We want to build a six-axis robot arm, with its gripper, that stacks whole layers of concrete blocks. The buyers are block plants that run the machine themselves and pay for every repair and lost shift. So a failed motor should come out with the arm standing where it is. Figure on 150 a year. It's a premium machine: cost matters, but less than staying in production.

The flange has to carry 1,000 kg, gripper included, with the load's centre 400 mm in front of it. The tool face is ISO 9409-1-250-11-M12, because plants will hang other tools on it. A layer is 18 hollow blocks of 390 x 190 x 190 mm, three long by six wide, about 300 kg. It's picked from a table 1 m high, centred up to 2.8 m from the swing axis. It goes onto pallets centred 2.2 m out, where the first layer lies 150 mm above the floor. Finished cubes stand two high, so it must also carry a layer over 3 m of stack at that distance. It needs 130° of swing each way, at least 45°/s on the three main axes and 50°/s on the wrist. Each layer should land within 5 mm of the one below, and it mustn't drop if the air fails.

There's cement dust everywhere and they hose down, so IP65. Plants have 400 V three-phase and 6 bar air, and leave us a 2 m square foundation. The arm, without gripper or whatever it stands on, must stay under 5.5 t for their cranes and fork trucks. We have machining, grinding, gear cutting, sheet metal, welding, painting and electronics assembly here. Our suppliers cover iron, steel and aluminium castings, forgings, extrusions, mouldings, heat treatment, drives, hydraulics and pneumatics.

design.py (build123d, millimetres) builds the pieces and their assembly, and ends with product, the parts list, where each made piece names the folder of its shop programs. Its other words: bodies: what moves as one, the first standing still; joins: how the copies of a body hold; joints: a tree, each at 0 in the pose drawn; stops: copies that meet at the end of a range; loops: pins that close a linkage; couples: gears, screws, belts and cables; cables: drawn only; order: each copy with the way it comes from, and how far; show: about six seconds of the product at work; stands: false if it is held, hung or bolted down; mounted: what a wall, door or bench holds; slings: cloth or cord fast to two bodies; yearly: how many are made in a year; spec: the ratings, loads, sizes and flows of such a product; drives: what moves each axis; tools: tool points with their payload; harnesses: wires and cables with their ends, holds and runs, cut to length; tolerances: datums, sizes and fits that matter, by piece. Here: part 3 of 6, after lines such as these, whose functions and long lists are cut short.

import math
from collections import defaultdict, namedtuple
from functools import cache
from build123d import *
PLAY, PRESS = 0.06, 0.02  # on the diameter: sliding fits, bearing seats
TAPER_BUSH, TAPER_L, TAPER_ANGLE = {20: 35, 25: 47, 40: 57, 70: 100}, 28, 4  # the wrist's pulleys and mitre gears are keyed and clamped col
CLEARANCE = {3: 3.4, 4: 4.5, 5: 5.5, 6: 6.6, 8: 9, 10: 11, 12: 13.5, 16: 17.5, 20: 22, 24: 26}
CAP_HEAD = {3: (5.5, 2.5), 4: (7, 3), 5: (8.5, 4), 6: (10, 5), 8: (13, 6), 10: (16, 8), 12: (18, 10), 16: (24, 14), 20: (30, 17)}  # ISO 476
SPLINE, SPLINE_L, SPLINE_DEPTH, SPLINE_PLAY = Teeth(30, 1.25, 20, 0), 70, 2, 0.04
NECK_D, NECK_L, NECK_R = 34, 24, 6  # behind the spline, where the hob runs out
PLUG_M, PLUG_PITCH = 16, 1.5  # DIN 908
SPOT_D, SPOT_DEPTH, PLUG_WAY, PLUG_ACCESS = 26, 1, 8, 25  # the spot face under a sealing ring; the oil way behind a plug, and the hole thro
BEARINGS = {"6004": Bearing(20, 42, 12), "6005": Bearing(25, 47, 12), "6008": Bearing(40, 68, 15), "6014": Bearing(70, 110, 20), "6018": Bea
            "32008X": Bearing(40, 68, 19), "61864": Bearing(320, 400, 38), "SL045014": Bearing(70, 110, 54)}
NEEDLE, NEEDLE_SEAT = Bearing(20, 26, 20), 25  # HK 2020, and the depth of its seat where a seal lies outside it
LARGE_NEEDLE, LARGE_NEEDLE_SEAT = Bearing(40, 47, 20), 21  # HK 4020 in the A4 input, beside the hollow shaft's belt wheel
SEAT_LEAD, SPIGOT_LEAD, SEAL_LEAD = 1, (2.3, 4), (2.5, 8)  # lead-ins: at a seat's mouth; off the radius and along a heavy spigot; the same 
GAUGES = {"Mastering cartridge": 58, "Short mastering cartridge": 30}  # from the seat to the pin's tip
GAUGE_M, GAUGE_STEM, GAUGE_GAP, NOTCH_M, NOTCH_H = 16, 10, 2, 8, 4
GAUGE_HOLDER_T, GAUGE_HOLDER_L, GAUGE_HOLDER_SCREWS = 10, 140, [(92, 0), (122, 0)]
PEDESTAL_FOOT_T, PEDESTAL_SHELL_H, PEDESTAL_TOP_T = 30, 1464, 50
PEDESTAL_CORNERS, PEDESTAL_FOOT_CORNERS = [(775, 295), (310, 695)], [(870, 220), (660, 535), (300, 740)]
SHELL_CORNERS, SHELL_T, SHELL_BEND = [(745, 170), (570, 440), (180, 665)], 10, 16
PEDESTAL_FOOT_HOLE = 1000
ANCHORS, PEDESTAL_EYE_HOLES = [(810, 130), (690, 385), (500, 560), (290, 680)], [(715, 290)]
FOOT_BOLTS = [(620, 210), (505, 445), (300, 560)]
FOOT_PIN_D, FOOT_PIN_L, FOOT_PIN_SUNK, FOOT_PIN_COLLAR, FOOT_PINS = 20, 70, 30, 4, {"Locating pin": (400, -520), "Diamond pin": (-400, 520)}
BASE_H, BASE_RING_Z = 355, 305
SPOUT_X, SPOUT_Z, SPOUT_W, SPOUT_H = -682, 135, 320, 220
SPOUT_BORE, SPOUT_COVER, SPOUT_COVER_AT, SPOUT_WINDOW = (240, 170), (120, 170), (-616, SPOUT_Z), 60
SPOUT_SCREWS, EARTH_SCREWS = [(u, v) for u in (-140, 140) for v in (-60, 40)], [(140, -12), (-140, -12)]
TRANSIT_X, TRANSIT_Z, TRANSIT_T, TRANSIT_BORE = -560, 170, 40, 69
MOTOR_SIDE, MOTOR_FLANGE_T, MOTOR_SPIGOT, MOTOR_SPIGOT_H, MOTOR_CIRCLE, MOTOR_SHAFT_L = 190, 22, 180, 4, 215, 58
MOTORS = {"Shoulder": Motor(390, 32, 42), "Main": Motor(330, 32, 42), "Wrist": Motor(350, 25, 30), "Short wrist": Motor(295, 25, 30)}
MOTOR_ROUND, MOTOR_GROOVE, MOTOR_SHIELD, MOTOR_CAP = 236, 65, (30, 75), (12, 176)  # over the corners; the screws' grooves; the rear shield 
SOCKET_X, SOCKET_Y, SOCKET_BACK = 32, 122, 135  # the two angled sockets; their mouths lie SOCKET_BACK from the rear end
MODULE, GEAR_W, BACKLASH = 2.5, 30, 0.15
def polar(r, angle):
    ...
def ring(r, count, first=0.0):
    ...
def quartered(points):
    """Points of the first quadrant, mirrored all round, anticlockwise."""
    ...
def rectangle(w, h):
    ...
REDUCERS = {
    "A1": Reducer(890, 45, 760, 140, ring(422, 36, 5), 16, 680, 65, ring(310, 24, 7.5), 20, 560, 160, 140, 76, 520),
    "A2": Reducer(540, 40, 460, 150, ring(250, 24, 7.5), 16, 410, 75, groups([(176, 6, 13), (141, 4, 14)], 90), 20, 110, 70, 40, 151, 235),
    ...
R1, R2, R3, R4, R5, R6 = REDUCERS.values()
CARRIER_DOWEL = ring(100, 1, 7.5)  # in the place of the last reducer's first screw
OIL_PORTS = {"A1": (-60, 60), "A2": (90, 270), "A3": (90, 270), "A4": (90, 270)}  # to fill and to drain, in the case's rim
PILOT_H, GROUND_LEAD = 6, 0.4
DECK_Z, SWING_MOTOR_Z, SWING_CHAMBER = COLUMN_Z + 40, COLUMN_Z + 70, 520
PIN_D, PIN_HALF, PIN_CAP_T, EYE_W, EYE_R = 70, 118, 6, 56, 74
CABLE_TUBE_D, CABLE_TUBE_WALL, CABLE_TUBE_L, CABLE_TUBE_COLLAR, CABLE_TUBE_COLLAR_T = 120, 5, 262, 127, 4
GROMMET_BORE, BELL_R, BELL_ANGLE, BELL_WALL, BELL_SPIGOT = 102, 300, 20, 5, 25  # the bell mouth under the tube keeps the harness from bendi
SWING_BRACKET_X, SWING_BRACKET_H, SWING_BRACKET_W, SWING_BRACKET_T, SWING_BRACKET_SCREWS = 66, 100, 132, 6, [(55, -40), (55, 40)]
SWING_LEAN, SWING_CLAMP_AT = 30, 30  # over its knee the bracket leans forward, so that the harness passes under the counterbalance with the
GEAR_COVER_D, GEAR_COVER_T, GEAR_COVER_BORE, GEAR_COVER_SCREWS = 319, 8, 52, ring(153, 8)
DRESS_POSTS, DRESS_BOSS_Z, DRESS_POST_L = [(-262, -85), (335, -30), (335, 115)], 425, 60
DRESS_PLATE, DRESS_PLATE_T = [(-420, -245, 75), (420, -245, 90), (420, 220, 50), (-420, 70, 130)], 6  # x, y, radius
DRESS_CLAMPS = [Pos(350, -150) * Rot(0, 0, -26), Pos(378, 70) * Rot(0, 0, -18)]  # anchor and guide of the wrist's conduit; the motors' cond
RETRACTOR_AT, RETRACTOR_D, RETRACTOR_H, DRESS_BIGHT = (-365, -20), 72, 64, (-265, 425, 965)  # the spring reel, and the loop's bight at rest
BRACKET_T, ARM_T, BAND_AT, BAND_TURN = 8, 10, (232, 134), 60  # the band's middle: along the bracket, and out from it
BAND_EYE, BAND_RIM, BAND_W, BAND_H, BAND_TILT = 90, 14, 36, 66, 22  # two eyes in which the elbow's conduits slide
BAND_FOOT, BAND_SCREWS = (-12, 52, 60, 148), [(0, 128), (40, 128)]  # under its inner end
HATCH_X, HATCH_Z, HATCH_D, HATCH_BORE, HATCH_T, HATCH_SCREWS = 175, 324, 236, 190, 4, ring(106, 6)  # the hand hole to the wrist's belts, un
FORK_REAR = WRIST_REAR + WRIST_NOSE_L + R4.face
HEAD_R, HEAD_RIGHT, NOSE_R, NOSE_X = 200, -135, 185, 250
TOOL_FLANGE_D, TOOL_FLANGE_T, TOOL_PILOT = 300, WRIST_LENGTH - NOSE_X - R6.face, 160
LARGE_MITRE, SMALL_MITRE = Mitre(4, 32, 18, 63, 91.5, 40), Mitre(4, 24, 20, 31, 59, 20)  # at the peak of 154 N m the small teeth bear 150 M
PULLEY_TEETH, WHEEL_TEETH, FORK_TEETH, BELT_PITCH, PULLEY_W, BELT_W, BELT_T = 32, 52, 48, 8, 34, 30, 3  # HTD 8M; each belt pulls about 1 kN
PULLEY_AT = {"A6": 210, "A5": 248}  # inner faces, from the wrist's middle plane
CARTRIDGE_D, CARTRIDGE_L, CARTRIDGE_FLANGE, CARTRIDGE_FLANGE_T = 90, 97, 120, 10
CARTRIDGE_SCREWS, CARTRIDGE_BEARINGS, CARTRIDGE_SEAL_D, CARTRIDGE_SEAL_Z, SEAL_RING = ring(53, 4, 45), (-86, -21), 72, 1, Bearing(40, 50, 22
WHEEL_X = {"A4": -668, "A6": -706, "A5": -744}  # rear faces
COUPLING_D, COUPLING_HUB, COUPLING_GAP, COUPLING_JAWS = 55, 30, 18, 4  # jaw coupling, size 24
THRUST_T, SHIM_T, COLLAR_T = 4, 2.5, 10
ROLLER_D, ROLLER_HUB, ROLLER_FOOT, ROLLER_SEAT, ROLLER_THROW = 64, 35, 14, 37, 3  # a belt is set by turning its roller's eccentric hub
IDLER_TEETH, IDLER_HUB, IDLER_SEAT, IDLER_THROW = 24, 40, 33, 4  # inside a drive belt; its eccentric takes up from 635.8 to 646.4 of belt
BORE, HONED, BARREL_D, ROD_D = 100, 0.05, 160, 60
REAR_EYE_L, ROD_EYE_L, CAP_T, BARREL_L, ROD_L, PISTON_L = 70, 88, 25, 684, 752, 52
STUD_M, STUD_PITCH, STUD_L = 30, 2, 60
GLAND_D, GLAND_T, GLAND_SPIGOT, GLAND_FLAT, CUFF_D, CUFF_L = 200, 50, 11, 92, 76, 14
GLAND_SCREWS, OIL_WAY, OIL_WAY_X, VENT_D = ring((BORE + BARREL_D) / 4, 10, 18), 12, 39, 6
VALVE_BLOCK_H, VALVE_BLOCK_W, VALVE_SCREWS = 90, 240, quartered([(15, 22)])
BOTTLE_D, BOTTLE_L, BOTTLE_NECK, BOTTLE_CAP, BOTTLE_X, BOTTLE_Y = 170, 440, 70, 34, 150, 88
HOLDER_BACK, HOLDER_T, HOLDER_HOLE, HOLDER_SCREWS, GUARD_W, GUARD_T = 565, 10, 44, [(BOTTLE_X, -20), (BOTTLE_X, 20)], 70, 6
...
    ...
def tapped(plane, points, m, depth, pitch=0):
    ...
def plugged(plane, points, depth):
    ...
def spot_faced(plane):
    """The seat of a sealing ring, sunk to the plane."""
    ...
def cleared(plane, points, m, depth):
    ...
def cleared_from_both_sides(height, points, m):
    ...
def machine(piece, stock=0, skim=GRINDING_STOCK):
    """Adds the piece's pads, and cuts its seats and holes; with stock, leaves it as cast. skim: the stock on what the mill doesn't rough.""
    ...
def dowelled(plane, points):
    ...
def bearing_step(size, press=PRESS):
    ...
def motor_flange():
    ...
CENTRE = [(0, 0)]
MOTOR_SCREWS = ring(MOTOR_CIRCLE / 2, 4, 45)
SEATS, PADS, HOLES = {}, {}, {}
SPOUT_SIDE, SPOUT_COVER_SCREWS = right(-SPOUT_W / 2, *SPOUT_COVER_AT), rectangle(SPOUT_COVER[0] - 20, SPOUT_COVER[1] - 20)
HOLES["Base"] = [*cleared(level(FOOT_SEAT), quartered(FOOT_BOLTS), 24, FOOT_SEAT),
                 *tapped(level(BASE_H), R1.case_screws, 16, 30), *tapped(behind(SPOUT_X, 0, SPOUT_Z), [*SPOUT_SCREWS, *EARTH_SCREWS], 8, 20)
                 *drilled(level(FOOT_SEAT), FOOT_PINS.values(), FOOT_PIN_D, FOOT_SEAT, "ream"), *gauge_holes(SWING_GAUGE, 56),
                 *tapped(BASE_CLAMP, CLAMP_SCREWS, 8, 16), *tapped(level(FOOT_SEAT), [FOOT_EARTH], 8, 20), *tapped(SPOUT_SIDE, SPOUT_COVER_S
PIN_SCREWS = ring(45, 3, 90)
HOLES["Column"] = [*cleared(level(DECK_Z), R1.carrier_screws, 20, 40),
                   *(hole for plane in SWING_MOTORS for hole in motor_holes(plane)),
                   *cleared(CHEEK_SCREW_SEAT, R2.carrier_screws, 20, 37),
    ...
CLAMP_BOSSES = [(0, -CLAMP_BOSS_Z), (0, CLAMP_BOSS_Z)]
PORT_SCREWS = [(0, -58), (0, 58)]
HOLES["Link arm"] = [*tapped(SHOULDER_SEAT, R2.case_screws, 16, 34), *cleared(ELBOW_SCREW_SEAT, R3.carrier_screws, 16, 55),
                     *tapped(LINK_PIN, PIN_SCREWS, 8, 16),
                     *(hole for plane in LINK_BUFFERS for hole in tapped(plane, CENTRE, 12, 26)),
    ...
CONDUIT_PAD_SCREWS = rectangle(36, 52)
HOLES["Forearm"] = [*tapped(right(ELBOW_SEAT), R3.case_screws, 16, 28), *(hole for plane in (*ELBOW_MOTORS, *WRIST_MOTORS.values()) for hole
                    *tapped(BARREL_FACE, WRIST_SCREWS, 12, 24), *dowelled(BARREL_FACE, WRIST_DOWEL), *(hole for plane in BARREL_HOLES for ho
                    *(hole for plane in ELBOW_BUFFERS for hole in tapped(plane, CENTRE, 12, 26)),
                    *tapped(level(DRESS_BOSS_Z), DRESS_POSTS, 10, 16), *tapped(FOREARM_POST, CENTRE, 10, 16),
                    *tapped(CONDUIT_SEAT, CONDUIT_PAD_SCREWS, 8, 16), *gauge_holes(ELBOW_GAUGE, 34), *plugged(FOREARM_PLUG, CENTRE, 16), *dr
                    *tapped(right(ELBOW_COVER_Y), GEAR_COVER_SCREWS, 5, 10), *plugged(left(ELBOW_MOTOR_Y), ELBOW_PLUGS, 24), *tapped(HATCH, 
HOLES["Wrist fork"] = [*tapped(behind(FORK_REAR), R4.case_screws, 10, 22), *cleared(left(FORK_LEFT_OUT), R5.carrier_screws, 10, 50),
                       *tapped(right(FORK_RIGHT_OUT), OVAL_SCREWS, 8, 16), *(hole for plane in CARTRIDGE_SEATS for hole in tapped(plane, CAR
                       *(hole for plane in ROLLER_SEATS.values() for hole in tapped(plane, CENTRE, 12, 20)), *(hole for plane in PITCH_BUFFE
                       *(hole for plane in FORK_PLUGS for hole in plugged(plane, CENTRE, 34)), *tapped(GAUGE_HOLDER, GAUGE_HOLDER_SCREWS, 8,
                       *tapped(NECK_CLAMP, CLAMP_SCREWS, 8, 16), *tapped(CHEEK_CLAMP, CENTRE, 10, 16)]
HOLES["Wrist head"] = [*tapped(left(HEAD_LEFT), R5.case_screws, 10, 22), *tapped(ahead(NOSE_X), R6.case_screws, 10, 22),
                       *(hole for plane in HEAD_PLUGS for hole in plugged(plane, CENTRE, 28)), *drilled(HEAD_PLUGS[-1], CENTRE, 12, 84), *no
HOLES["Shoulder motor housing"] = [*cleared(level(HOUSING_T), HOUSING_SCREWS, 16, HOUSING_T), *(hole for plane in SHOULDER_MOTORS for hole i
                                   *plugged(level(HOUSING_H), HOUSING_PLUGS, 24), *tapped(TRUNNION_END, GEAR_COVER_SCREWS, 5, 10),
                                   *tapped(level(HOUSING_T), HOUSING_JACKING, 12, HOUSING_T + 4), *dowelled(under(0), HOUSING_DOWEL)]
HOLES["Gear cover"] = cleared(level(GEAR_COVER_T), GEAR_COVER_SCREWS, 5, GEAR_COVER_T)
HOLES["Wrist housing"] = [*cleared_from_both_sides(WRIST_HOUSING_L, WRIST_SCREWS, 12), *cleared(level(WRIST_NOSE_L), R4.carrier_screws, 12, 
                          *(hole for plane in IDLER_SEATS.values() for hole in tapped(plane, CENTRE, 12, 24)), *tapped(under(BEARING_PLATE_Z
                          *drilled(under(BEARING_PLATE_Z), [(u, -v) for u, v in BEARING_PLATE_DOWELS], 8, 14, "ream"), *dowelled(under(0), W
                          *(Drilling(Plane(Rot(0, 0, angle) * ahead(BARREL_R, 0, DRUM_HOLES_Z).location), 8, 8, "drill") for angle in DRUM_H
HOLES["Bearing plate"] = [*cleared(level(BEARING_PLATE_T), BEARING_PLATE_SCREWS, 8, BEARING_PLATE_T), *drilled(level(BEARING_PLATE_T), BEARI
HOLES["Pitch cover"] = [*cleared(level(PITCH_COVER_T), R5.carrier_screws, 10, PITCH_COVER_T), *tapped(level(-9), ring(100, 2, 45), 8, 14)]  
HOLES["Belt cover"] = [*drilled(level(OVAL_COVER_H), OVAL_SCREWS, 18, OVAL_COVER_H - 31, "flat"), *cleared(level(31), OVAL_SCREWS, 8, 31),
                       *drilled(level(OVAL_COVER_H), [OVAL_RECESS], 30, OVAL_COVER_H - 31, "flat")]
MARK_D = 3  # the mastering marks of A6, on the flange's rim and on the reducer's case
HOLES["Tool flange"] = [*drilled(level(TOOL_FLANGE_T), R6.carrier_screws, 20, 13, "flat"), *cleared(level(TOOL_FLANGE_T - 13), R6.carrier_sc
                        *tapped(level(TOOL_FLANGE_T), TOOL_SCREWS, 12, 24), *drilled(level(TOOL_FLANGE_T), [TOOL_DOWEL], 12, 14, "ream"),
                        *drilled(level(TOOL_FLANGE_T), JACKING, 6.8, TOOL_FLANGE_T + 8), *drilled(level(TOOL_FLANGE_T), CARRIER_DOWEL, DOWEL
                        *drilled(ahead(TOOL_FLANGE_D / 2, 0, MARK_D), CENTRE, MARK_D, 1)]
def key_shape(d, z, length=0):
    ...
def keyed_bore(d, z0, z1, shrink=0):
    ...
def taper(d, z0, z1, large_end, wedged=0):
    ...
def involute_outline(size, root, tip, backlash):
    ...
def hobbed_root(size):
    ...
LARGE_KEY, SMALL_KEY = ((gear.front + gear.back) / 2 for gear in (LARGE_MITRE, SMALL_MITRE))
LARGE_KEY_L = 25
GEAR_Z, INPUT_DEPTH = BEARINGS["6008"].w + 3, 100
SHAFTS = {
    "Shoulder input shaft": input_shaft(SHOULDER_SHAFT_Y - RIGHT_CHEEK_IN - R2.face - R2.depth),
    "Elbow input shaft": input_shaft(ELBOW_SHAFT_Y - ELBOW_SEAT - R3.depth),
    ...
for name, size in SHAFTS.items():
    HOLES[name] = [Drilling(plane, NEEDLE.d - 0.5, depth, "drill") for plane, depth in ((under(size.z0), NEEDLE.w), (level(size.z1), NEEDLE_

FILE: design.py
def needle_seats(size):
    return [(size.z0, size.z0 + NEEDLE.w), (size.z1 - NEEDLE_SEAT, size.z1)] if size.bore else []


@cache
def make_shaft(name):
    size = SHAFTS[name]
    with BuildPart() as shaft:
        add(rod(size.d, size.z0, size.z1))
        chamfer(shaft.edges().filter_by(GeomType.CIRCLE), GROUND_LEAD)
        if size.bore:
            cut(rod(size.bore, size.z0, size.z1), *(rod(NEEDLE.d - PRESS, *span) for span in needle_seats(size)))
        cut(*(key_shape(size.d, *keyway) for keyway in size.keyways))
        if size.splined:
            neck = size.z1 - SPLINE_L
            span = (neck - NECK_R, size.z1)
            cut(spun(oblong(NECK_D / 2, size.d, neck - NECK_L, neck, NECK_R)))
            cut(rod(size.d + 1, *span) - prism(involute_outline(SPLINE, hobbed_root(SPLINE), size.d / 2 + 0.2, SPLINE_PLAY), *span))
        machine(name)
    return shaft.part


def pulley_radius(teeth):
    return teeth * BELT_PITCH / math.tau - 0.7


@cache
def make_pulley(teeth, bore):
    r = pulley_radius(teeth)
    with BuildPart() as pulley:
        with BuildSketch():
            Circle(r)
            with PolarLocations(r - 0.6, teeth):
                Circle(2.6, mode=Mode.SUBTRACT)
        extrude(amount=PULLEY_W)
        cut(taper(bore, 0, PULLEY_W, PULLEY_W - TAPER_L))
    return pulley.part


@cache
def make_belt(wheel, pulley, distance, roller, idler=0):
    """Round a wheel at the origin and a pulley on +X, with a roller on its back, or an idler of so many teeth inside it."""
    def loop(lift):
        third = pulley_radius(idler) if idler else -BELT_T - ROLLER_D / 2
        wheels = [(Vector(), pulley_radius(wheel) + lift), (Vector(distance, 0), pulley_radius(pulley) + lift), (Vector(roller), third + lift)]
        spans = []
        for (a, ra), (b, rb) in zip(wheels, wheels[1:] + wheels[:1]):
            out = (b - a).normalized().rotate(Axis.Z, -math.degrees(math.acos((ra - rb) / (b - a).length)))
            spans.append(Edge.make_line(a + out * ra, b + out * rb))
        return Face(Wire(spans + [Edge.make_tangent_arc(a @ 1, a % 1, b @ 0) for a, b in zip(spans, spans[1:] + spans[:1])]))

    with BuildPart() as belt:
        add(prism(loop(BELT_T), 0, BELT_W))
        cut(prism(loop(0), 0, BELT_W))
    return belt.part


@cache
def make_tension_roller():
    """Its screw at the origin. Its flanges guide the belt, so the pulleys have none and the belt slides off them."""
    axis, top = level(0, -ROLLER_THROW), ROLLER_FOOT + PULLEY_W
    with BuildPart() as roller:  # hub, bearings and roller as one
        add([rod(ROLLER_HUB, 0, top + 2, axis), rod(ROLLER_D, ROLLER_FOOT, top, axis), *(rod(ROLLER_D + 5, z, z + 1.5, axis) for z in (ROLLER_FOOT, top - 1.5))])
        cut(rod(12.5, 0, top), rod(19, ROLLER_SEAT, top + 2), *(rod(4, top - 4, top + 2, level(0, -9, y)) for y in (-11, 11)))
    return roller.part


@cache
def make_tension_pulley():
    """A toothed idler with flanges; its screw at the origin."""
    axis, top, r = level(0, -IDLER_THROW), ROLLER_FOOT + PULLEY_W, pulley_radius(IDLER_TEETH)
    with BuildPart() as idler:  # hub, bearings and pulley as one
        with BuildSketch(axis.offset(ROLLER_FOOT)):
            Circle(r)
            with PolarLocations(r - 0.6, IDLER_TEETH):
                Circle(2.6, mode=Mode.SUBTRACT)
        extrude(amount=PULLEY_W)
        add([rod(IDLER_HUB, 0, top + 2, axis), *(rod(2 * r + 5, z, z + 1.5, axis) for z in (ROLLER_FOOT, top - 1.5))])
        cut(rod(12.5, 0, top), rod(19, IDLER_SEAT, top + 2), *(rod(4, top - 4, top + 2, level(0, -12, y)) for y in (-11, 11)))
    return idler.part


@cache
def make_clamp_collar(d):
    with BuildPart() as collar:
        add([rod(d + 5, 0, 1), rod(d + 20, 1, COLLAR_T)])
        cut(rod(d, 0, COLLAR_T), prism(oblong(0, d + 20, -0.8, 0.8), 0, COLLAR_T))
    return collar.part

def coupling_jaws(z0, z1, first):
    step, inner, outer = 360 / COUPLING_JAWS, 17, COUPLING_D
    return [prism(outline([polar(r, first + k * step + way * step / 8) for r, way in ((inner, -1), (outer, -1), (outer, 1), (inner, 1))]), z0, z1) & rod(COUPLING_D, z0, z1) for k in range(COUPLING_JAWS)]


@cache
def make_coupling_hub():
    """Clamped on its shaft; its jaws plug into the spider."""
    with BuildPart() as hub:
        add([rod(COUPLING_D, 0, COUPLING_HUB), *coupling_jaws(COUPLING_HUB, COUPLING_HUB + COUPLING_GAP - 2, 90 / COUPLING_JAWS)])
        cut(keyed_bore(MOTORS["Wrist"].shaft, 0, COUPLING_HUB), prism(oblong(-COUPLING_D, 0, -0.8, 0.8), 0, COUPLING_HUB))
    return hub.part


@cache
def make_coupling_spider():
    with BuildPart() as spider:
        add(make_ring(27, COUPLING_D - 1, COUPLING_GAP))
        for way in (1, -1):
            cut(*coupling_jaws(0, COUPLING_GAP, way * 90 / COUPLING_JAWS))
    return spider.part


CUP_D, CUP_W = bearing_step("32008X")
CUP_SHOULDERS = (CARTRIDGE_BEARINGS[0] + CUP_W, CARTRIDGE_BEARINGS[1])

# Lengths of round tube: bore, diameter, length
SLEEVES = {"Roller post": (16, IDLER_HUB, PULLEY_AT["A5"] - PULLEY_AT["A6"]),
           "Bearing spacer": (40.3, 48.3, CUP_SHOULDERS[1] - CUP_SHOULDERS[0]), "Pin spacer": (71, 80, 2.9)}

# Turned pieces: the outside and the bore as steps of (diameter, from z, to z), grooves as (diameter of the floor, from z, to z), and a long lead-in at the lower end
Turned = namedtuple("Turned", "outside inside grooves nose", defaults=((), (), None))
LEAD_IN = 0.8
PISTON_GUIDES, ROD_GUIDE = (6, 38), 50
TURNED = {
    "Bearing cartridge": Turned([(CARTRIDGE_D - 0.02, -CARTRIDGE_L, 0), (CARTRIDGE_FLANGE, 0, CARTRIDGE_FLANGE_T)],
                                [(CUP_D, -CARTRIDGE_L, CUP_SHOULDERS[0]), (60, *CUP_SHOULDERS), (CUP_D, CUP_SHOULDERS[1], CARTRIDGE_SEAL_Z), (CARTRIDGE_SEAL_D, CARTRIDGE_SEAL_Z, CARTRIDGE_FLANGE_T)], nose=SPIGOT_LEAD),
    "Cable tube": Turned([(CABLE_TUBE_D, -CABLE_TUBE_L, 0), (CABLE_TUBE_COLLAR, 0, CABLE_TUBE_COLLAR_T)], [(CABLE_TUBE_D - 2 * CABLE_TUBE_WALL, -CABLE_TUBE_L, CABLE_TUBE_COLLAR_T)], nose=SEAL_LEAD),
    "Balancer pin": Turned([(PIN_D, PIN_CAP_T + 3 - 2 * PIN_HALF, 0), (PIN_HEAD, 0, PIN_HEAD_T)], nose=SPIGOT_LEAD),
    "Cylinder cap": Turned([(BARREL_D, 0, CAP_T), (BORE - 0.4, CAP_T, CAP_T + 3)]),
    "Piston": Turned([(BORE - 0.3, 0, PISTON_L)], (), [(BORE - 10, 20, 26), *((BORE - 2 * GUIDE_T, z, z + GUIDE_W) for z in PISTON_GUIDES)]),
    "Gland": Turned([(BORE - PLAY, -GLAND_SPIGOT, 0), (GLAND_D, 0, GLAND_T), (CUFF_D, GLAND_T, GLAND_T + CUFF_L)], [(ROD_D + 0.3, -GLAND_SPIGOT, GLAND_T + CUFF_L)],
                    [(ROD_D + 10, 38, 44), (BORE - 4.6, *GLAND_GROOVE), (ROD_D + 2 * GUIDE_T, ROD_GUIDE, ROD_GUIDE + GUIDE_W)]),
    "Pivot": Turned([(PIVOT_D - PLAY, 0, PIVOT_L), (PIVOT_D + 16, PIVOT_L, PIVOT_L + PIVOT_HEAD_T)], [(20.5, 0, PIVOT_L + PIVOT_HEAD_T)]),
}
GLAND_TOP = Plane((GLAND_FLAT, 0, GLAND_T / 2), (0, 0, -1), (1, 0, 0))
HOLES["Bearing cartridge"] = cleared(level(CARTRIDGE_FLANGE_T), CARTRIDGE_SCREWS, 6, CARTRIDGE_FLANGE_T)
HOLES["Balancer pin"] = [*cleared(level(PIN_HEAD_T), PIN_SCREWS, 8, PIN_HEAD_T), *drilled(level(PIN_HEAD_T), CENTRE, 14, PIN_HEAD_T + PIN_HALF + 4), *plugged(level(PIN_HEAD_T), CENTRE, 14),
                         *drilled(left(PIN_D / 2, 0, -PIN_HALF), CENTRE, 5, PIN_D / 2)]  # the grease way to the bearing
VENT = left(BARREL_D / 2, 0, CAP_T / 2 - 1.5)
HOLES["Cylinder cap"] = [*tapped(VENT, CENTRE, 10, 12), *drilled(VENT, CENTRE, VENT_D, BARREL_D / 2 - OIL_WAY_X + 3), *drilled(level(CAP_T + 3), [(0, OIL_WAY_X)], VENT_D, CAP_T - 6)]
HOLES["Piston"] = tapped(level(PISTON_L), CENTRE, STUD_M, STUD_L / 2 + 2, STUD_PITCH)  # blind, so that no oil passes the thread
HOLES["Gland"] = [*cleared(level(GLAND_T), GLAND_SCREWS, 10, GLAND_T), *tapped(GLAND_TOP, VALVE_SCREWS, 8, 16), *drilled(GLAND_TOP, CENTRE, ORING_D, ORING_RECESS, "flat"),
                  *drilled(GLAND_TOP, CENTRE, OIL_WAY, GLAND_FLAT - OIL_WAY_X + 2), *drilled(under(-GLAND_SPIGOT), [(OIL_WAY_X, 0)], OIL_WAY, GLAND_SPIGOT + GLAND_T / 2 + 4)]


def grooved_step(size, groove):
    """The diameter, outside or inside, into which the groove is cut."""
    floor, z0, z1 = groove
    return min((d for d, a, b in (*size.outside, *size.inside) if a <= z0 <= b), key=lambda d: abs(d - floor))


def lead_cone(d, z, way, lead):
    """What a lead-in takes off the end at z, which looks along way; lead: off the radius (negative in a bore), and along."""
    return spun([(d / 2, z), (d / 2 - lead[0], z), (d / 2, z - way * lead[1])])


@cache
def make_turned(name):
    size = TURNED[name]
    ends = (size.outside[0][1], size.outside[-1][2])
    with BuildPart() as piece:
        add([rod(*step) for step in size.outside])
        if size.inside:
            cut(*(rod(*step) for step in size.inside))
        chamfer([edge for edge in piece.edges().filter_by(GeomType.CIRCLE) if round(edge.arc_center.Z, 3) in ends], LEAD_IN)
        if size.nose:
            cut(lead_cone(size.outside[0][0], ends[0], -1, size.nose))
        for d, z0, z1 in size.grooves:
            cut(rod(d, z0, z1) if d > grooved_step(size, (d, z0, z1)) else rod(d + 20, z0, z1) - rod(d, z0, z1))
        if name == "Gland":
            cut(prism(oblong(GLAND_FLAT, GLAND_D, -GLAND_D, GLAND_D), 0, GLAND_T))
        machine(name)
    return piece.part


# Bought drive units
@cache
def make_motor_stator(kind):
    """Flange on z = 0, the shaft toward +Z; resolver and brake lie in the rear shield, under a flat cap."""
    length, half = MOTORS[kind].length, MOTOR_SIDE / 2
    (cap, flats), (shield, body) = MOTOR_CAP, MOTOR_SHIELD
    grooved = lambda at: outline(quartered([(half, at), (at, at), (at, half)]), 4)
    with BuildPart() as motor:
        add(prism(motor_flange(), -MOTOR_FLANGE_T, 0))
        add([prism(grooved(MOTOR_GROOVE), body - length, -MOTOR_FLANGE_T), prism(grooved(MOTOR_GROOVE + 4), shield - length, body - length)])
        add(softened(prism(outline(quartered([(flats / 2, 46), (46, flats / 2)]), 10), cap - length, shield - length), 6, lambda p: p.Z < cap + 1 - length))
        add([rod(40, -length, cap - length), rod(MOTOR_SPIGOT - 0.04, 0, MOTOR_SPIGOT_H)])
        add([rod(10, shield - 6 - length, shield - length, level(0, *at)) for at in quartered([(88, 61), (61, 88)])])  # the shield's screws
        for x, d in ((-SOCKET_X, MOTORS[kind].socket), (SOCKET_X, 23)):
            add([prism(oblong(x - d / 2 - 2, x + d / 2 + 2, 80, SOCKET_Y + d / 2 + 2, 6), 62 - length, 92 - length), rod(d, 90 - length, SOCKET_BACK - length, level(0, x, SOCKET_Y))])
        cut(rod(112, 110 - length, -40), rod(40.1, 70 - length, MOTOR_SPIGOT_H))
        cut(*(rod(d, z0, z1, level(0, *at)) for at in MOTOR_SCREWS for d, z0, z1 in ((CLEARANCE[12], -MOTOR_FLANGE_T, 0), (22, -length, -MOTOR_FLANGE_T))))
    return motor.part


@cache
def make_motor_rotor(kind):
    length, shaft, _ = MOTORS[kind]
    with BuildPart() as rotor:
        add([rod(110, 110.5 - length, -40.5), rod(40, 70.5 - length, 2), rod(shaft, 0, MOTOR_SHAFT_L), key_shape(shaft, MOTOR_SHAFT_L - GEAR_W / 2)])
    return rotor.part


def oil_ports(axis):
    unit = REDUCERS[axis]
    return [Plane(Rot(0, 0, angle) * ahead(unit.flange / 2 - SPOT_DEPTH, 0, unit.flange_t / 2).location) for angle in OIL_PORTS.get(axis, ())]


for axis, unit in REDUCERS.items():
    HOLES[f"{axis} reducer carrier"] = tapped(level(unit.face), unit.carrier_screws, unit.carrier_m, {20: 36, 16: 30, 12: 28, 10: 28}[unit.carrier_m])
    HOLES[f"{axis} reducer case"] = [hole for port in oil_ports(axis) for hole in (*spot_faced(port), *plugged(port, CENTRE, 15), *drilled(port, CENTRE, PLUG_WAY, (unit.flange - unit.carrier) / 2 + 16))]
HOLES["A6 reducer carrier"] += dowelled(level(R6.face), CARRIER_DOWEL)
SWING_GEAR_Z = SWING_MOTOR_Z - MOTOR_SHAFT_L - BASE_H
INPUT_SPANS = {"A1": (10 - R1.depth, SWING_GEAR_Z + GEAR_W), "A2": (-R2.depth, R2.face - 20), "A3": (-R3.depth, R3.face - 20),
               "A4": (28 - R4.depth, FORK_REAR - WHEEL_X["A4"]), "A5": (-R5.depth, R5.face - 20), "A6": (LARGE_MITRE.front - NOSE_X, R6.face - 35)}


def back_plate(axis):
    return (27 if axis == "A4" else 6) - REDUCERS[axis].depth


@cache
def make_reducer_case(axis):
    """The pin ring with its flange, its sealed back plate and the outer races of the main bearings."""
    unit = REDUCERS[axis]
    with BuildPart() as case:
        add([rod(unit.flange, 0, unit.flange_t), rod(unit.body - PLAY, -unit.depth, 0)])
        chamfer(case.edges().group_by(Axis.Z)[0] + case.edges().group_by(Axis.Z)[-1], 1.5)
        if axis == "A6":
            add(spun([(0, 0), (176, 0), (176, unit.face - 16), (170, unit.face - 10), (0, unit.face - 10)]))
            cut(*(rod(19, unit.flange_t, unit.face, level(0, *at)) for at in unit.case_screws))
            cut(rod(MARK_D, -1, 0, level(unit.face - 10, 0, TOOL_FLANGE_D / 2 + MARK_D)))
        cut(rod(unit.carrier + 0.04, back_plate(axis), -15), rod(unit.carrier - 30, -15, 15), rod(unit.carrier + 0.04, 15, unit.face))
        if axis == "A4":
            cut(rod(BEARINGS["6008"].d - PRESS, -unit.depth, BEARINGS["6008"].w - unit.depth), rod(60, -unit.depth, 19 - unit.depth), rod(GEAR_COVER_BORE, -unit.depth, 0))
        else:
            cut(rod(unit.sleeve + 1, -unit.depth, 0))
        cut(*(rod(CLEARANCE[unit.case_m], 0, unit.flange_t, level(0, *at)) for at in unit.case_screws))
        machine(f"{axis} reducer case")
    return case.part


@cache
def make_reducer_carrier(axis):
    """The carrier, with its cranks and cycloidal discs drawn as one."""
    unit = REDUCERS[axis]
    with BuildPart() as carrier:
        add([rod(unit.carrier - PLAY, back_plate(axis) + 1, -15.05), rod(unit.carrier - 32, -16, 16), rod(unit.carrier - PLAY, 15.05, unit.face)])
        if axis == "A5":
            add(rod(336, unit.flange_t + 14, unit.face))
        chamfer(carrier.edges().group_by(Axis.Z)[-1], 1)
        cut(rod(unit.sleeve + 0.08, -unit.depth, unit.face), rod(unit.sleeve + 24, -10, 10), rod(unit.pilot, unit.face - PILOT_H, unit.face))
        machine(f"{axis} reducer carrier")
    return carrier.part


@cache
def make_reducer_input(axis):
    unit, (z0, z1) = REDUCERS[axis], INPUT_SPANS[axis]
    with BuildPart() as sleeve:
        add([rod(unit.sleeve, z0, z1), rod(unit.sleeve + 22, -9.9, 9.9)])
        if axis == "A1":
            add(key_shape(unit.sleeve, z1 - GEAR_W / 2))
            cut(rod(unit.bore, z0, z1))
        elif axis in ("A2", "A3"):
            cut(prism(involute_outline(SPLINE, unit.bore / 2 - SPLINE_DEPTH, unit.bore / 2 + 0.2, 0), z0, z1))
            cut(spun([(0, z0), (unit.bore / 2 + 3, z0), (unit.bore / 2 + 0.5, z0 + 5), (unit.bore / 2 + 0.5, z0 + INPUT_DEPTH - SPLINE_L + 1), (0, z0 + INPUT_DEPTH - SPLINE_L + 21)]))
        elif axis == "A4":
            cut(rod(unit.bore, z0, z1), rod(LARGE_NEEDLE.d - PRESS, z1 - LARGE_NEEDLE_SEAT, z1), key_shape(unit.sleeve, z1 - PULLEY_W / 2))
        elif axis == "A6":
            add(key_shape(unit.sleeve, LARGE_KEY - NOSE_X, LARGE_KEY_L))
        else:
            cut(keyed_bore(unit.bore, z0, z1), rod(unit.bore + PLAY, z0, z1))
    return sleeve.part


@cache
def make_ring(bore, d, w):
    with BuildPart() as piece:
        with BuildSketch():
            Circle(d / 2)
            Circle(bore / 2, mode=Mode.SUBTRACT)
        extrude(amount=w)
    return piece.part


@cache
def make_split_ring(bore, d, w):
    with BuildPart() as piece:
        add(make_ring(bore, d, w))
        cut(prism(oblong(0, d, -1.5, 1.5), 0, w))
    return piece.part


@cache
def make_seal(name):
    back, lip, w = SEALS[name]
    with BuildPart() as seal:
        add(spun([(back / 2, 0), ((3 * back + lip) / 8, 0), (lip / 2, w / 3), (lip / 2, 2 * w / 3), ((3 * back + lip) / 8, w), (back / 2, w)]))
    return seal.part


@cache
def make_sealing_cap():
    """Keeps the head's oil in the last reducer's bore; its closed face, on z = 0, is backed by the tool flange."""
    with BuildPart() as cap:
        add(make_pin(SEALING_CAP_D, -SEALING_CAP_W, 0))
        cut(rod(SEALING_CAP_D - 2 * SEALING_CAP_T, -SEALING_CAP_W, -SEALING_CAP_T))
    return cap.part


@cache
def make_bearing_ring(name, outer):
    """The rolling elements are drawn as a band on the inner ring, which runs in the outer ring's groove."""
    size = BEARINGS[name]
    middle, band = (size.bore + size.d) / 2, (size.d - size.bore) / 6
    with BuildPart() as piece:
        if outer:
            add(rod(size.d, 0, size.w))
            cut(rod(middle + 0.06, 0, size.w), rod(middle + band + 0.06, size.w / 4 - 0.03, size.w * 3 / 4 + 0.03))
        else:
            add([rod(middle - band, 0, size.w), rod(middle + band, size.w / 4, size.w * 3 / 4)])
            cut(rod(size.bore - PRESS / 2, 0, size.w))  # its tolerance lies under the nominal size
    return piece.part


# Fasteners and fittings
def hexagon(flats):
    return outline(ring(flats / math.sqrt(3), 6))


@cache
def make_screw(m, length):
    head, key = CAP_HEAD[m]
    with BuildPart() as screw:
        add([rod(m, -length, 0), rod(head, 0, m)])
        cut(prism(hexagon(key), 0.45 * m, m))
    return screw.part


@cache
def make_hex_part(m, length, flats, height, tap=0):
    """A hexagon on a threaded shank: a bolt, a plug, or with a tapped end a stand-off."""
    with BuildPart() as piece:
        add([rod(m, -length, 0), prism(hexagon(flats), 0, height)])
        if tap:
            cut(rod(m, height - tap, height))
    return piece.part


@cache
def make_pin(d, z0, z1):
    with BuildPart() as pin:
        add(rod(d, z0, z1))
        chamfer(pin.edges().filter_by(GeomType.CIRCLE), 0.6)
    return pin.part


@cache
def make_diamond_pin(d, length, sunk, collar=0):
    """Its shank is pressed in; its head is relieved, so that it only clocks what a spigot or a round pin centres."""
    with BuildPart() as pin:
        add([make_pin(d, 0, length), rod(d + 2 * PRESS, 3, sunk)])
        if collar:
            add(rod(d + 2 * collar, sunk, sunk + collar))
        cut(rod(d + 2, sunk + collar, length) - prism(outline(quartered([(0.35 * d, 0), (0.1 * d, d / 2 + 0.5)])), 0, length))
    return pin.part


@cache
def make_gauge_cartridge(name):
    length = GAUGES[name]
    with BuildPart() as cartridge:  # its sprung pin is drawn at rest, as one with it
        add([prism(hexagon(19), 0, 8), rod(16, 8, 20), rod(GAUGE_M, -9, 0), spun([(0, 0), (GAUGE_STEM / 2, 0), (GAUGE_STEM / 2, 5 - length), (2, 5 - length), (2, 2 - length), (0, -length)])])
    return cartridge.part


@cache
def make_gauge_notch():
    with BuildPart() as notch:
        add(make_hex_part(NOTCH_M, 8, 13, NOTCH_H))
        cut(spun([(0, NOTCH_H), (4, NOTCH_H), (0, NOTCH_H - 2)]))
    return notch.part


@cache
def make_grease_nipple():
    with BuildPart() as nipple:
        add([make_hex_part(PLUG_M, 9, 22, 7), rod(8, 7, 10), rod(16, 10, 12)])
    return nipple.part


@cache
def make_pin_cap():
    """Closes the far end of a counterbalance pin's bore; spent grease leaves by the vent in its middle."""
    with BuildPart() as cap:
        add([make_pin(PIN_D + 4 * PRESS, -PIN_CAP_T, 0), rod(10, 0, 2)])
        cut(rod(PIN_D - 4, -PIN_CAP_T, -2), rod(2, -2, 2))
    return cap.part


@cache
def make_lifting_eye():
    """A swivel eye, M24: under load its ring turns on the bolt toward the sling."""
    with BuildPart() as eye:  # ring and bolt as one
        add([rod(24, -36, 0), spun([(0, 0), (26, 0), (26, 16), (16, 26), (0, 26)])])
        with Locations(Plane.XZ * Pos(0, 57)):
            Torus(36, 11, rotation=(0, 0, 90))
    return eye.part


# Counterbalance
HOLES["Rod eye"] = tapped(level(ROD_EYE_L), CENTRE, STUD_M, STUD_L / 2 + 8, STUD_PITCH)
HOLES["Piston rod"] = [hole for plane in (under(0), level(ROD_L)) for hole in tapped(plane, CENTRE, STUD_M, STUD_L / 2 + 2, STUD_PITCH)]
HOLES["Cylinder barrel"] = tapped(level(BARREL_L), GLAND_SCREWS, 10, 22)
GALLERY_Z, GALLERY_D = BOTTLE_X - GLAND_FLAT, 13
BOTTLE_PORTS, FILLING_PORT = [ahead(GLAND_T / 2, y, GALLERY_Z) for y in (-BOTTLE_Y, BOTTLE_Y)], behind(-GLAND_T / 2, 0, 40)
GAUGE_PORT, BLEED_PORT = right(SPOT_DEPTH - VALVE_BLOCK_W / 2, 0, GALLERY_Z), left(VALVE_BLOCK_W / 2 - SPOT_DEPTH, 0, GALLERY_Z)
HOLES["Valve block"] = [*cleared_from_both_sides(VALVE_BLOCK_H, VALVE_SCREWS, 8), *drilled(under(0), CENTRE, 16, GALLERY_Z + 8), *plugged(FILLING_PORT, CENTRE, 16),
                        *(hole for plane in (GAUGE_PORT, BLEED_PORT) for hole in (*spot_faced(plane), *drilled(plane, CENTRE, GALLERY_D, VALVE_BLOCK_W / 2 - 2), *plugged(plane, CENTRE, 16))),
                        *(hole for plane in BOTTLE_PORTS for hole in tapped(plane, CENTRE, 30, 22, 1.5))]


@cache
def make_cylinder_eye(name):
    length = ROD_EYE_L if name == "Rod eye" else REAR_EYE_L
    with BuildPart() as eye:
        with BuildSketch(Plane.XZ):
            Circle(EYE_R)
            Rectangle(2 * EYE_R, length, align=(Align.CENTER, Align.MIN))
            Circle((BEARINGS["SL045014"].d - PRESS) / 2, mode=Mode.SUBTRACT)
        extrude(amount=EYE_W / 2, both=True)
        split(bisect_by=level(length), keep=Keep.BOTTOM)
        chamfer(eye.faces().sort_by(Axis.Y)[0].inner_wires().edges(), LEAD_IN)
        machine(name)
    return eye.part


@cache
def make_round_stock(name, d, bore, length, lead=None):
    with BuildPart() as piece:
        add(rod(d, 0, length))
        if bore:
            cut(rod(bore, 0, length))
        if lead:
            cut(lead_cone(bore or d, length, 1, lead))
        machine(name)
    return piece.part


@cache
def make_valve_block():
    with BuildPart() as block:
        Box(GLAND_T, VALVE_BLOCK_W, VALVE_BLOCK_H, align=(Align.CENTER, Align.CENTER, Align.MIN))
        machine("Valve block")
    return block.part


@cache
def make_accumulator():
    end = BOTTLE_NECK + BOTTLE_L
    with BuildPart() as bottle:
        add(softened(rod(BOTTLE_D, BOTTLE_NECK, end), 62))
        add([rod(30, -16, 0), rod(50, 0, BOTTLE_NECK + 10), prism(hexagon(55), 30, 50), rod(70, end - 10, end + 12), rod(BOTTLE_CAP, end, end + 75)])
        cut(softened(rod(BOTTLE_D - 20, BOTTLE_NECK + 10, end - 10), 52), rod(18, -16, BOTTLE_NECK + 20))
    return bottle.part


@cache
def make_gauge():
    with BuildPart() as gauge:
        add([rod(PLUG_M, -12, 0), prism(hexagon(22), 0, 22), rod(68, 22, 50)])
        cut(rod(60, 47, 50))
    return gauge.part


@cache
def make_bellows(length):
    """With a cuff and its ear clamp at each end."""
    folds, rear, front = 14, CUFF_D / 2 + 3, ROD_D / 2 + 3.05
    outside = [(rear, 0), (rear, CUFF_L), *((54 if k % 2 else rear, CUFF_L + (length - 2 * CUFF_L) * k / (2 * folds)) for k in range(1, 2 * folds)), (front, length - CUFF_L), (front, length)]
    with BuildPart() as bellows:
        add(spun(outside + [(r - 3, z) for r, z in outside[::-1]]))
        add([rod(2 * r + 2, z, z + 9) - rod(2 * r - 1, z, z + 9) for r, z in ((rear, 2), (front, length - 11))])
    return bellows.part


@cache
def make_o_ring(bore):
    with BuildPart() as seal:
        Torus((bore + ORING_CORD) / 2, ORING_CORD / 2)
    return seal.part


@cache
def make_bell_mouth():
    """Its spigot, below z = 0, goes into the cable tube."""
    bore, spigot = GROMMET_BORE / 2, CABLE_TUBE_D / 2 - CABLE_TUBE_WALL
    with BuildPart() as bell:
        with BuildSketch(Plane.XZ):
            with BuildLine():
                inner, outer = (CenterArc((bore + BELL_R, 0), r, 180, -BELL_ANGLE) for r in (BELL_R, BELL_R - BELL_WALL))
                add([inner, outer])
                Line(inner @ 1, outer @ 1)
                Polyline(inner @ 0, (bore, -BELL_SPIGOT), (spigot, -BELL_SPIGOT), (spigot, 0), outer @ 0)
            make_face()
        revolve()
    return bell.part


@cache
def make_grommet(bore, d, length, lip):
    """A flanged bush with rounded mouths, its lip on z = 0."""
    with BuildPart() as grommet:
        add([rod(d, -length, 0), rod(lip, 0, 4)])
        cut(rod(bore, -length, 4))
        fillet(grommet.edges().filter_by(GeomType.CIRCLE).filter_by(lambda edge: abs(2 * edge.radius - bore) < 0.1), 3)
    return grommet.part


@cache
def make_buffer(d, length, stud):
    """Solid, with a bonded stud."""
    with BuildPart() as buffer:
        add(rod(d, 0, length))
        fillet(buffer.edges().sort_by(Axis.Z)[-1], d / 12)
        add(rod(stud, -1.25 * stud, 0))
    return buffer.part


@cache
def make_oil_plug():
    with BuildPart() as plug:
        add([rod(PLUG_M, -12, 0), rod(21, 0, 4.5)])
        cut(prism(hexagon(8), -3, 4.5))
    return plug.part


# Bent sheet: the middle line's corners in (x, y), drawn out along Z; holes as (leg, along it from its first corner, z, diameter or (length, height))
Strip = namedtuple("Strip", "corners t r width holes")
SEAM_X, SEAM_Y = ((a + b) / 2 for a, b in zip(*SHELL_CORNERS[1:]))
BOX_HALF, BOX_FLOOR = (BOX_W - BOX_T) / 2, BOX_Z + BOX_T
STRIPS = {
    "Pedestal shell": Strip([(SEAM_X, -SEAM_Y), *(quartered(SHELL_CORNERS)[k] for k in range(-2, 4)), (-SEAM_X, SEAM_Y)], SHELL_T, SHELL_BEND, PEDESTAL_SHELL_H, []),
    "Connector box": Strip([(-BOX_DEPTH, -BOX_HALF), (-BOX_T / 2, -BOX_HALF), (-BOX_T / 2, BOX_HALF), (-BOX_DEPTH, BOX_HALF)], BOX_T, 4, BOX_H - 2 * BOX_T,
                           [(1, BOX_HALF, SPOUT_Z - BOX_FLOOR, (SPOUT_BORE[0] + 2, SPOUT_BORE[1] + 2)), *((1, BOX_HALF - u, SPOUT_Z - BOX_FLOOR + v, 9) for u, v in (*SPOUT_SCREWS, *EARTH_SCREWS)),
                            *((1, BOX_HALF + u, BOARD_Z - BOX_FLOOR + v, 4.5) for u, v in BOARD_HOLES)]),
    "Swing bracket": Strip([(75, SWING_BRACKET_T / 2), (SWING_BRACKET_T / 2, SWING_BRACKET_T / 2), (SWING_BRACKET_T / 2, SWING_BRACKET_H),
                            tuple(Vector(SWING_BRACKET_T / 2, SWING_BRACKET_H) + Vector(*polar(SWING_CLAMP_AT + 22, 90 - SWING_LEAN)))[:2]], SWING_BRACKET_T, 8, SWING_BRACKET_W,
                           [*((0, 75 - u, SWING_BRACKET_W / 2 + v, 11) for u, v in SWING_BRACKET_SCREWS), *((2, SWING_CLAMP_AT, SWING_BRACKET_W / 2 + v, 9) for u, v in CLAMP_SCREWS)]),
    "Bottle guard": Strip([(-GLAND_T / 2, GUARD_T / 2), (50, GUARD_T / 2), (150, 100), (516, 88), (HOLDER_BACK + GUARD_T / 2, 36), (HOLDER_BACK + GUARD_T / 2, -70)], GUARD_T, 8, GUARD_W,
                          [*((0, GLAND_T / 2 + u, GUARD_W / 2 + v, 9) for u, v in VALVE_SCREWS), *((4, 36 + VALVE_BLOCK_H - GALLERY_Z, GUARD_W / 2 + y, 9) for x, y in HOLDER_SCREWS)]),
}


def opening(size):
    return outline(rectangle(*size), 4) if isinstance(size, tuple) else Face(Wire.make_circle(size / 2))


def legs(strip):
    """Each leg's first corner and direction."""
    corners = [Vector(*p) for p in strip.corners]
    return [(a, (b - a).normalized()) for a, b in zip(corners, corners[1:])]


@cache
def make_strip(name):
    strip = STRIPS[name]
    with BuildPart() as piece:
        with BuildSketch():
            with BuildLine():
                FilletPolyline(*strip.corners, radius=strip.r + strip.t / 2)
            trace(line_width=strip.t)
        extrude(amount=strip.width, dir=(0, 0, 1))
        for leg, along, z, size in strip.holes:
            start, way = legs(strip)[leg]
            plane = Plane(start + way * along + Vector(0, 0, z), way, Vector(-way.Y, way.X))
            cut(prism(opening(size), -strip.t, strip.t, plane))
    return piece.part


# Flat plates: corners, corner radius (None where each corner has its own), thickness, and holes that are cut with the outline as (x, y, diameter or (length, height))
Plate = namedtuple("Plate", "corners r t holes")
BAND = Pos(BAND_AT) * Rot(0, 0, -BAND_TURN) * Rot(180, 0, 0)
ARM_END = [tuple((BAND * Pos(u, BAND_FOOT[2])).position)[:2] for u in (BAND_FOOT[1], BAND_FOOT[0])]
DRESS_HOLES = [*((x, -205) for x in (-30, 60, 150)), (-398, -165), (-398, -115)]  # spare, for other dress packs

HANGER_TO_BEAM, LUG_SEAT = LONG_BEAM_Y - LONG_BEAM.w / 2 - AIR_Y, (JAW_BEAM.w / 2 - JAW_PIN_X, JAW_BEAM_Z + JAW_BEAM.h / 2 - AIR_Z)
BRACKET_HALF = [(JAW_BRACKET[0] / 2, JAW_BRACKET[1]), (JAW_BRACKET[0] / 2, 0), (JAW_BRACKET_NOTCH[0] / 2, 0), (JAW_BRACKET_NOTCH[0] / 2, JAW_BRACKET_NOTCH[1])]
POST_STEP = (PAD_X + PAD_T + JAW_CHANNEL[1] - JAW_X, 2 * JAW_CHANNEL[0] + JAW_POST_STEP - JAW_POST_L)
LID, LID_HOLES = rectangle(BOX_W, BOX_H / 2 - 1), [(u, v, CLEARANCE[5]) for u, v in LID_SCREWS]
PLATES = {
    "Pedestal foot": Plate(quartered(PEDESTAL_FOOT_CORNERS), 0, PEDESTAL_FOOT_T, [(0, 0, PEDESTAL_FOOT_HOLE)]),
    "Pedestal top": Plate(quartered(PEDESTAL_CORNERS), 0, PEDESTAL_TOP_T, []),
    "Dress plate": Plate(DRESS_PLATE, None, DRESS_PLATE_T, [*((x, y, 11) for x, y in DRESS_POSTS), *((*tuple((place * Pos(at)).position)[:2], 9) for place in DRESS_CLAMPS for at in CLAMP_SCREWS),
                                                            *((x, y, 9) for x, y in (RETRACTOR_AT, *DRESS_HOLES))]),
    "Conduit bracket": Plate([(-36, -52), (44, -52), (125, -6), (125, 18), (60, 44), (-36, 44)], 8, BRACKET_T, [(u, v, 9) for u, v in CONDUIT_PAD_SCREWS]),
    "Conduit arm": Plate([(-30, 0), (112, 0), *ARM_END], 6, ARM_T, []),
    "Spout cover": Plate(rectangle(*SPOUT_COVER), 8, BOX_T, [(u, v, CLEARANCE[5]) for u, v in SPOUT_COVER_SCREWS]),
    "Gauge holder": Plate([(-16, -15), (GAUGE_HOLDER_L, -15), (GAUGE_HOLDER_L, 15), (-16, 15)], 8, GAUGE_HOLDER_T, []),
    "Box end": Plate(rectangle(BOX_DEPTH, BOX_W), 0, BOX_T, []),
    "Box frame": Plate(rectangle(BOX_W, BOX_H), 0, BOX_FRAME_T, [(0, way * BOX_H / 4, BOX_WINDOW) for way in (1, -1)]),
    "Box gasket": Plate(LID, 4, GASKET_T, [(0, 0, BOX_WINDOW), *LID_HOLES]),
    "Connector lid": Plate(LID, 4, BOX_T, LID_HOLES),
    "Socket plate": Plate(LID, 4, BOX_T, [*LID_HOLES, (*EARTH_STUD, 9), *((*at, SOCKET_CUTOUT) for at in POWER_SOCKETS), *((x + u, y + v, 4.5) for x, y in POWER_SOCKETS for u, v in SOCKET_SCREWS),
                                          *((*at, 20.3) for at in (DATA_SOCKET, AIR_SOCKET, BUS_SOCKET))]),
    "Clamp plate": Plate([(-20, -120), (20, -120), (108, -70), (108, 70), (20, 120), (-20, 120), (-20, 82), (60, 42), (60, -42), (-20, -82)], 12, 8, [(u, v, 11) for u, v in CLAMP_BOSSES]),
    "Gripper top plate": Plate(rectangle(TOP_PLATE, TOP_PLATE), 20, TOP_PLATE_T, [(0, 0, 300)]),
    "Gusset": Plate(GUSSET, 4, GUSSET_T, []),
    "Carriage plate": Plate(rectangle(*CARRIAGE_PLATE[:2]), 6, CARRIAGE_PLATE[2], []),
    "Cylinder hanger": Plate([(-HANGER_HALF, -HANGER_HALF), (HANGER_TO_BEAM + 60, -HANGER_HALF), (HANGER_TO_BEAM + 60, FRAME_Z - AIR_Z), (HANGER_TO_BEAM, FRAME_Z - AIR_Z), (HANGER_TO_BEAM, HANGER_HALF),
                              (-HANGER_HALF, HANGER_HALF), (-HANGER_HALF, HANGER_SLOT), (HANGER_SLOT, HANGER_SLOT), (HANGER_SLOT, -HANGER_SLOT), (-HANGER_HALF, -HANGER_SLOT)], 8, HANGER_T, []),
    "Drive lug": Plate([(-62, LUG_SEAT[1]), LUG_SEAT, (LUG_SEAT[0], LUG_SEAT[1] - 52), (DRIVE_LUG_R, LUG_SEAT[1] - 36), (DRIVE_LUG_R, DRIVE_LUG_R), (-12, DRIVE_LUG_R)], 7, DRIVE_LUG_T, []),
    "Carriage bracket": Plate([(way * x, z) for way in (1, -1) for x, z in BRACKET_HALF[::way]], 8, JAW_BRACKET_T, []),
    "Jaw post": Plate([(JAW_POST_X[0], 0, 2), (JAW_POST_X[1], 0, 2), (JAW_POST_X[1], -JAW_POST_L, 4), (POST_STEP[0], -JAW_POST_L, 2), (*POST_STEP, 5), (JAW_POST_X[0], POST_STEP[1], 4)], None, JAW_POST_T, []),
    "Hanger rib": Plate(RIB, 0, RIB_T, []),
    "Rocker plate": Plate(rectangle(120, 2 * LONG_BEAM_Y + FRAME_POST.h + 16), 6, LEVER_T, []),
    "Jaw lug": Plate([(-30, -35), (JAW_LUG_L, -60), (JAW_LUG_L + 45, -60), (JAW_LUG_L + 45, 60), (JAW_LUG_L, 60), (-30, 35)], 4, LEVER_T, []),
    "Bottle holder": Plate([(-96, -40), (-40, -96), (190, -132), (190, 132), (-40, 96), (-96, 40)], 36, HOLDER_T, [(0, 0, BARREL_D + 0.2), *((BOTTLE_X, y, HOLDER_HOLE) for y in (-BOTTLE_Y, BOTTLE_Y))]),
}
LINK_CLAMP = Pos(84, 0, 8) * Rot(0, 0, -6)
HOLES["Pedestal foot"] = drilled(level(PEDESTAL_FOOT_T), quartered(ANCHORS), 33, PEDESTAL_FOOT_T + 1)
HOLES["Pedestal top"] = [*tapped(level(PEDESTAL_TOP_T), quartered([*FOOT_BOLTS, *PEDESTAL_EYE_HOLES]), 24, PEDESTAL_TOP_T + 6),
                         *drilled(level(PEDESTAL_TOP_T), FOOT_PINS.values(), FOOT_PIN_D, PEDESTAL_TOP_T + 1, "ream")]
HOLES["Carriage plate"] = cleared(level(CARRIAGE_PLATE[2]), [(x + u, v) for x in CARRIAGES for u, v in CARRIAGE_SCREWS], 10, CARRIAGE_PLATE[2])
HOLES["Gauge holder"] = [*tapped(level(GAUGE_HOLDER_T), CENTRE, GAUGE_M, GAUGE_HOLDER_T + 4), *drilled(level(GAUGE_HOLDER_T), GAUGE_HOLDER_SCREWS, 8.4, GAUGE_HOLDER_T + 1)]
HOLES["Box frame"] = [hole for way in (1, -1) for hole in tapped(level(BOX_FRAME_T, 0, way * BOX_H / 4), LID_SCREWS, 5, BOX_FRAME_T + 2)]
HOLES["Gripper top plate"] = tapped(level(TOP_PLATE_T), ADAPTER_SCREWS, 16, TOP_PLATE_T + 4)
HOLES["Clamp plate"] = tapped(Plane(LINK_CLAMP), CLAMP_SCREWS, 8, 11)
HOLES["Conduit arm"] = tapped(level(ARM_T), [tuple((BAND * Pos(at)).position)[:2] for at in BAND_SCREWS], 8, ARM_T + 3)
HOLES["Drive lug"] = drilled(level(DRIVE_LUG_T), CENTRE, CLEVIS_PIN_D, DRIVE_LUG_T + 1, "ream")
HOLES["Cylinder hanger"] = cleared(level(HANGER_T), AIR_SCREWS, 10, HANGER_T)
HOLES["Rocker plate"] = HOLES["Jaw lug"] = tapped(level(LEVER_T), CENTRE, 20, LEVER_T + 5)
HOLES["Rocker"] = tapped(level(LEVER_T), [(-ROCKER_R, 0), (ROCKER_R, 0)], 20, LEVER_T + 5)
HOLES["Bottle holder"] = tapped(level(HOLDER_T), HOLDER_SCREWS, 8, HOLDER_T + 3)
LEVER_BORES = {"Rocker": [0], "Jaw tie": [0, TIE_L]}


def plate_outline(plate):
    return rounded(plate.corners) if plate.r is None else outline(plate.corners, plate.r)


@cache
def make_plate(name):
    plate = PLATES[name]
    with BuildPart() as piece:
        extrude(plate_outline(plate), plate.t, (0, 0, 1))
        for x, y, size in plate.holes:
            cut(prism(opening(size), 0, plate.t, level(0, x, y)))
        machine(name)
    return piece.part


@cache
def make_hatch_cover():
    with BuildPart() as cover:
        with BuildSketch():
            Circle(HATCH_D / 2)
            with Locations(*HATCH_SCREWS):
                Circle(CLEARANCE[6] / 2, mode=Mode.SUBTRACT)
        extrude(amount=HATCH_T)
    return cover.part


@cache
def make_lever(name):
    with BuildPart() as lever:
        with BuildSketch() as plan:
            if name == "Rocker":
                SlotCenterToCenter(2 * ROCKER_R, 2 * LEVER_END)
            else:
                Rectangle(TIE_L, 30, align=(Align.MIN, Align.CENTER))
                with Locations((0, 0), (TIE_L, 0)):
                    Circle(LEVER_END)
                fillet(plan.vertices().filter_by(lambda corner: abs(corner.Y) > 1), 40)
        extrude(amount=LEVER_T)
        cut(*(rod(PIVOT_BUSH, 0, LEVER_T, level(0, x)) for x in LEVER_BORES[name]))
        machine(name)
    return lever.part


# Electrics and cable holders
@cache
def make_resolver_board():
    with BuildPart() as board:
        with BuildSketch():
            Rectangle(BOARD_W, BOARD_H)
            with Locations(*BOARD_HOLES):
                Circle(4.3 / 2, mode=Mode.SUBTRACT)
        extrude(amount=BOARD_T)
    return board.part


@cache
def make_nut(m, flats, height):
    with BuildPart() as nut:
        extrude(hexagon(flats), height, (0, 0, 1))
        cut(rod(m, 0, height))
    return nut.part


@cache
def make_power_socket():
    """A size 24 B bulkhead housing with its gasket, modular insert and locking lever."""
    insert = oblong(-17, 17, -55, 55, 4)
    with BuildPart() as socket:
        add([prism(oblong(-22, 22, -70, 70, 5), 0, 5), prism(oblong(-21, 21, -60, 60, 6), 0, 29), prism(insert, -14, 0), prism(oblong(-27, 27, -20, 20, 3), 12, 22)])
        cut(prism(insert, 16, 29), *(rod(CLEARANCE[4], 0, 5, level(0, *at)) for at in SOCKET_SCREWS))
    return socket.part


@cache
def make_bulkhead():
    """A round panel socket or air coupling, M20."""
    with BuildPart() as socket:
        add([rod(20, -16, 0), prism(hexagon(27), 0, 6), rod(23, 6, 26)])
        cut(rod(17, 12, 26), rod(8, -16, 26))
    return socket.part


CLAMP_AXIS = ahead(0, 0, CLAMP_H)
TRUNK = ahead(-BRANCH_L, 0, TRUNK_H)
MOUTHS = {"link": TRUNK.offset(MOUTH_GRIP - TRUNK_L), "link motors": CLAMP_AXIS, "link supply": shifted(CLAMP_AXIS, 0, BRANCH_PITCH, MOUTH_GRIP)}


def holder_axis(name, rear=False):
    rise, turn = HOLDERS[name].ball if rear else (0, 0)
    return Plane(Pos(0, 0, HOLDERS[name].height) * Rot(0, 0, turn) * Rot(0, HOLDERS[name].tilt + rise, 0) * ahead(0).location)


def holder_body(axis=CLAMP_AXIS):
    add([prism(oblong(-20, 20, -66, 66, 8), 0, 10), prism(oblong(-20, 20, -30, 30), 0, axis.origin.Z - 26), softened(rod(CONDUIT_D + 18, -22, 22, axis), 4)])
    cut(*(rod(9, 0, 10, level(0, *at)) for at in CLAMP_SCREWS))


@cache
def make_conduit_clamp(name):
    axis = holder_axis(name)
    with BuildPart() as clamp:
        holder_body(axis)
        cut(rod(HOLDERS[name].rear, -50, 0, holder_axis(name, True)), rod(HOLDERS[name].front, 0, 40, axis))
        if any(HOLDERS[name].ball):
            cut(Sphere(HOLDERS[name].rear / 2 - 1, mode=Mode.PRIVATE).moved(axis.location))
        if name == "Conduit guide":
            cut(*(spun([(0, 6 * way), (CONDUIT_D / 2, 6 * way), (CONDUIT_D / 2 + 5, 23 * way), (0, 23 * way)], axis) for way in (1, -1)))
    return clamp.part


@cache
def make_conduit_band():
    """Joins the elbow's two conduits, and leaves them room to slide and swing."""
    pitch, axis = BAND_EYE + BAND_RIM + 2, Plane(Pos(0, 0, BAND_H) * Rot(0, -BAND_TILT, 0) * ahead(0).location)
    with BuildPart() as band:
        add(prism(stadium(-pitch / 2, pitch / 2, BAND_EYE / 2 + BAND_RIM), -BAND_W / 2, BAND_W / 2, axis))
        cut(*(rod(BAND_EYE, -BAND_W, BAND_W, shifted(axis, u)) for u in (-pitch / 2, pitch / 2)))
        fillet(band.edges().filter_by(lambda edge: abs(abs(axis.to_local_coords(edge.center()).Z) - BAND_W / 2) < 0.01), BAND_RIM / 2 - 1)
        add([prism(oblong(*BAND_FOOT, 8), 0, 10), prism(oblong(4, 32, BAND_FOOT[2], pitch), 0, 30) - rod(BAND_EYE, -BAND_W, BAND_W, shifted(axis, pitch / 2))])
        cut(*(rod(9, 0, 10, level(0, *at)) for at in BAND_SCREWS))
    return band.part


@cache
def make_conduit_branch():
    """A split Y on a holder's foot; each mouth grips its own conduit."""
    def neck(d, x):
        oval = lambda pitch, plane: stadium(0, pitch, d / 2).outer_wire().moved(plane.location * Rot(0, 0, 90))
        return Solid.make_loft([oval(1, shifted(TRUNK, 0, -0.5)), oval(BRANCH_PITCH, CLAMP_AXIS.offset(x))], True)

    with BuildPart() as branch:
        holder_body()
        add(softened(prism(stadium(0, BRANCH_PITCH, CONDUIT_D / 2 + 10), -23, 23, Plane(CLAMP_AXIS.location * Rot(0, 0, 90))), 4))
        add([rod(BRANCH_D + 2, -TRUNK_L, 0, TRUNK), neck(BRANCH_D, -22)])
        cut(rod(CONDUIT_D, -TRUNK_L, 0, TRUNK), neck(CONDUIT_D + 2, -10), *(rod(d, -12, 25, shifted(CLAMP_AXIS, 0, z)) for d, z in ((MOTOR_LOOP_D, 0), (SUPPLY_LOOP_D, BRANCH_PITCH))))
    return branch.part


@cache
def make_ring_clamp(name):
    bore, m, height = RING_CLAMPS[name]
    with BuildPart() as clamp:
        add([rod(m, -13, height), prism(hexagon(1.6 * m), 0, 8), rod(bore + 10, -10, 10, ahead(0, 0, height))])
        cut(rod(bore, -12, 12, ahead(0, 0, height)))
    return clamp.part


@cache
def make_cable_entry():
    with BuildPart() as entry:
        add([prism(oblong(-48, 48, -70, 70, 38), 0, 8), rod(79, -12, 0)])
        cut(rod(52, -12, 8), *(rod(9, 0, 8, level(0, *at)) for at in PORT_SCREWS))
        fillet(entry.edges().filter_by(GeomType.CIRCLE).filter_by(lambda edge: abs(edge.radius - 26) < 0.1), 5)
    return entry.part


@cache
def make_cable_transit():
    """A split block that is squeezed into the spout and round the harness."""
    with BuildPart() as transit:
        with BuildSketch():
            RectangleRounded(SPOUT_BORE[0] + 1, SPOUT_BORE[1] + 1, 25)
            with Locations((0, TRANSIT_Z - SPOUT_Z)):
                Circle(TRANSIT_BORE / 2, mode=Mode.SUBTRACT)
        extrude(amount=TRANSIT_T / 2, both=True)
    return transit.part


@cache
def make_retractor():
    with BuildPart() as reel:
        add([softened(rod(RETRACTOR_D, 0, RETRACTOR_H), 6), rod(12, 0, RETRACTOR_D / 2 + 4, ahead(0, 0, RETRACTOR_H - 14))])
        cut(rod(CLEARANCE[8], 0, RETRACTOR_H), rod(15, 29, RETRACTOR_H))
    return reel.part
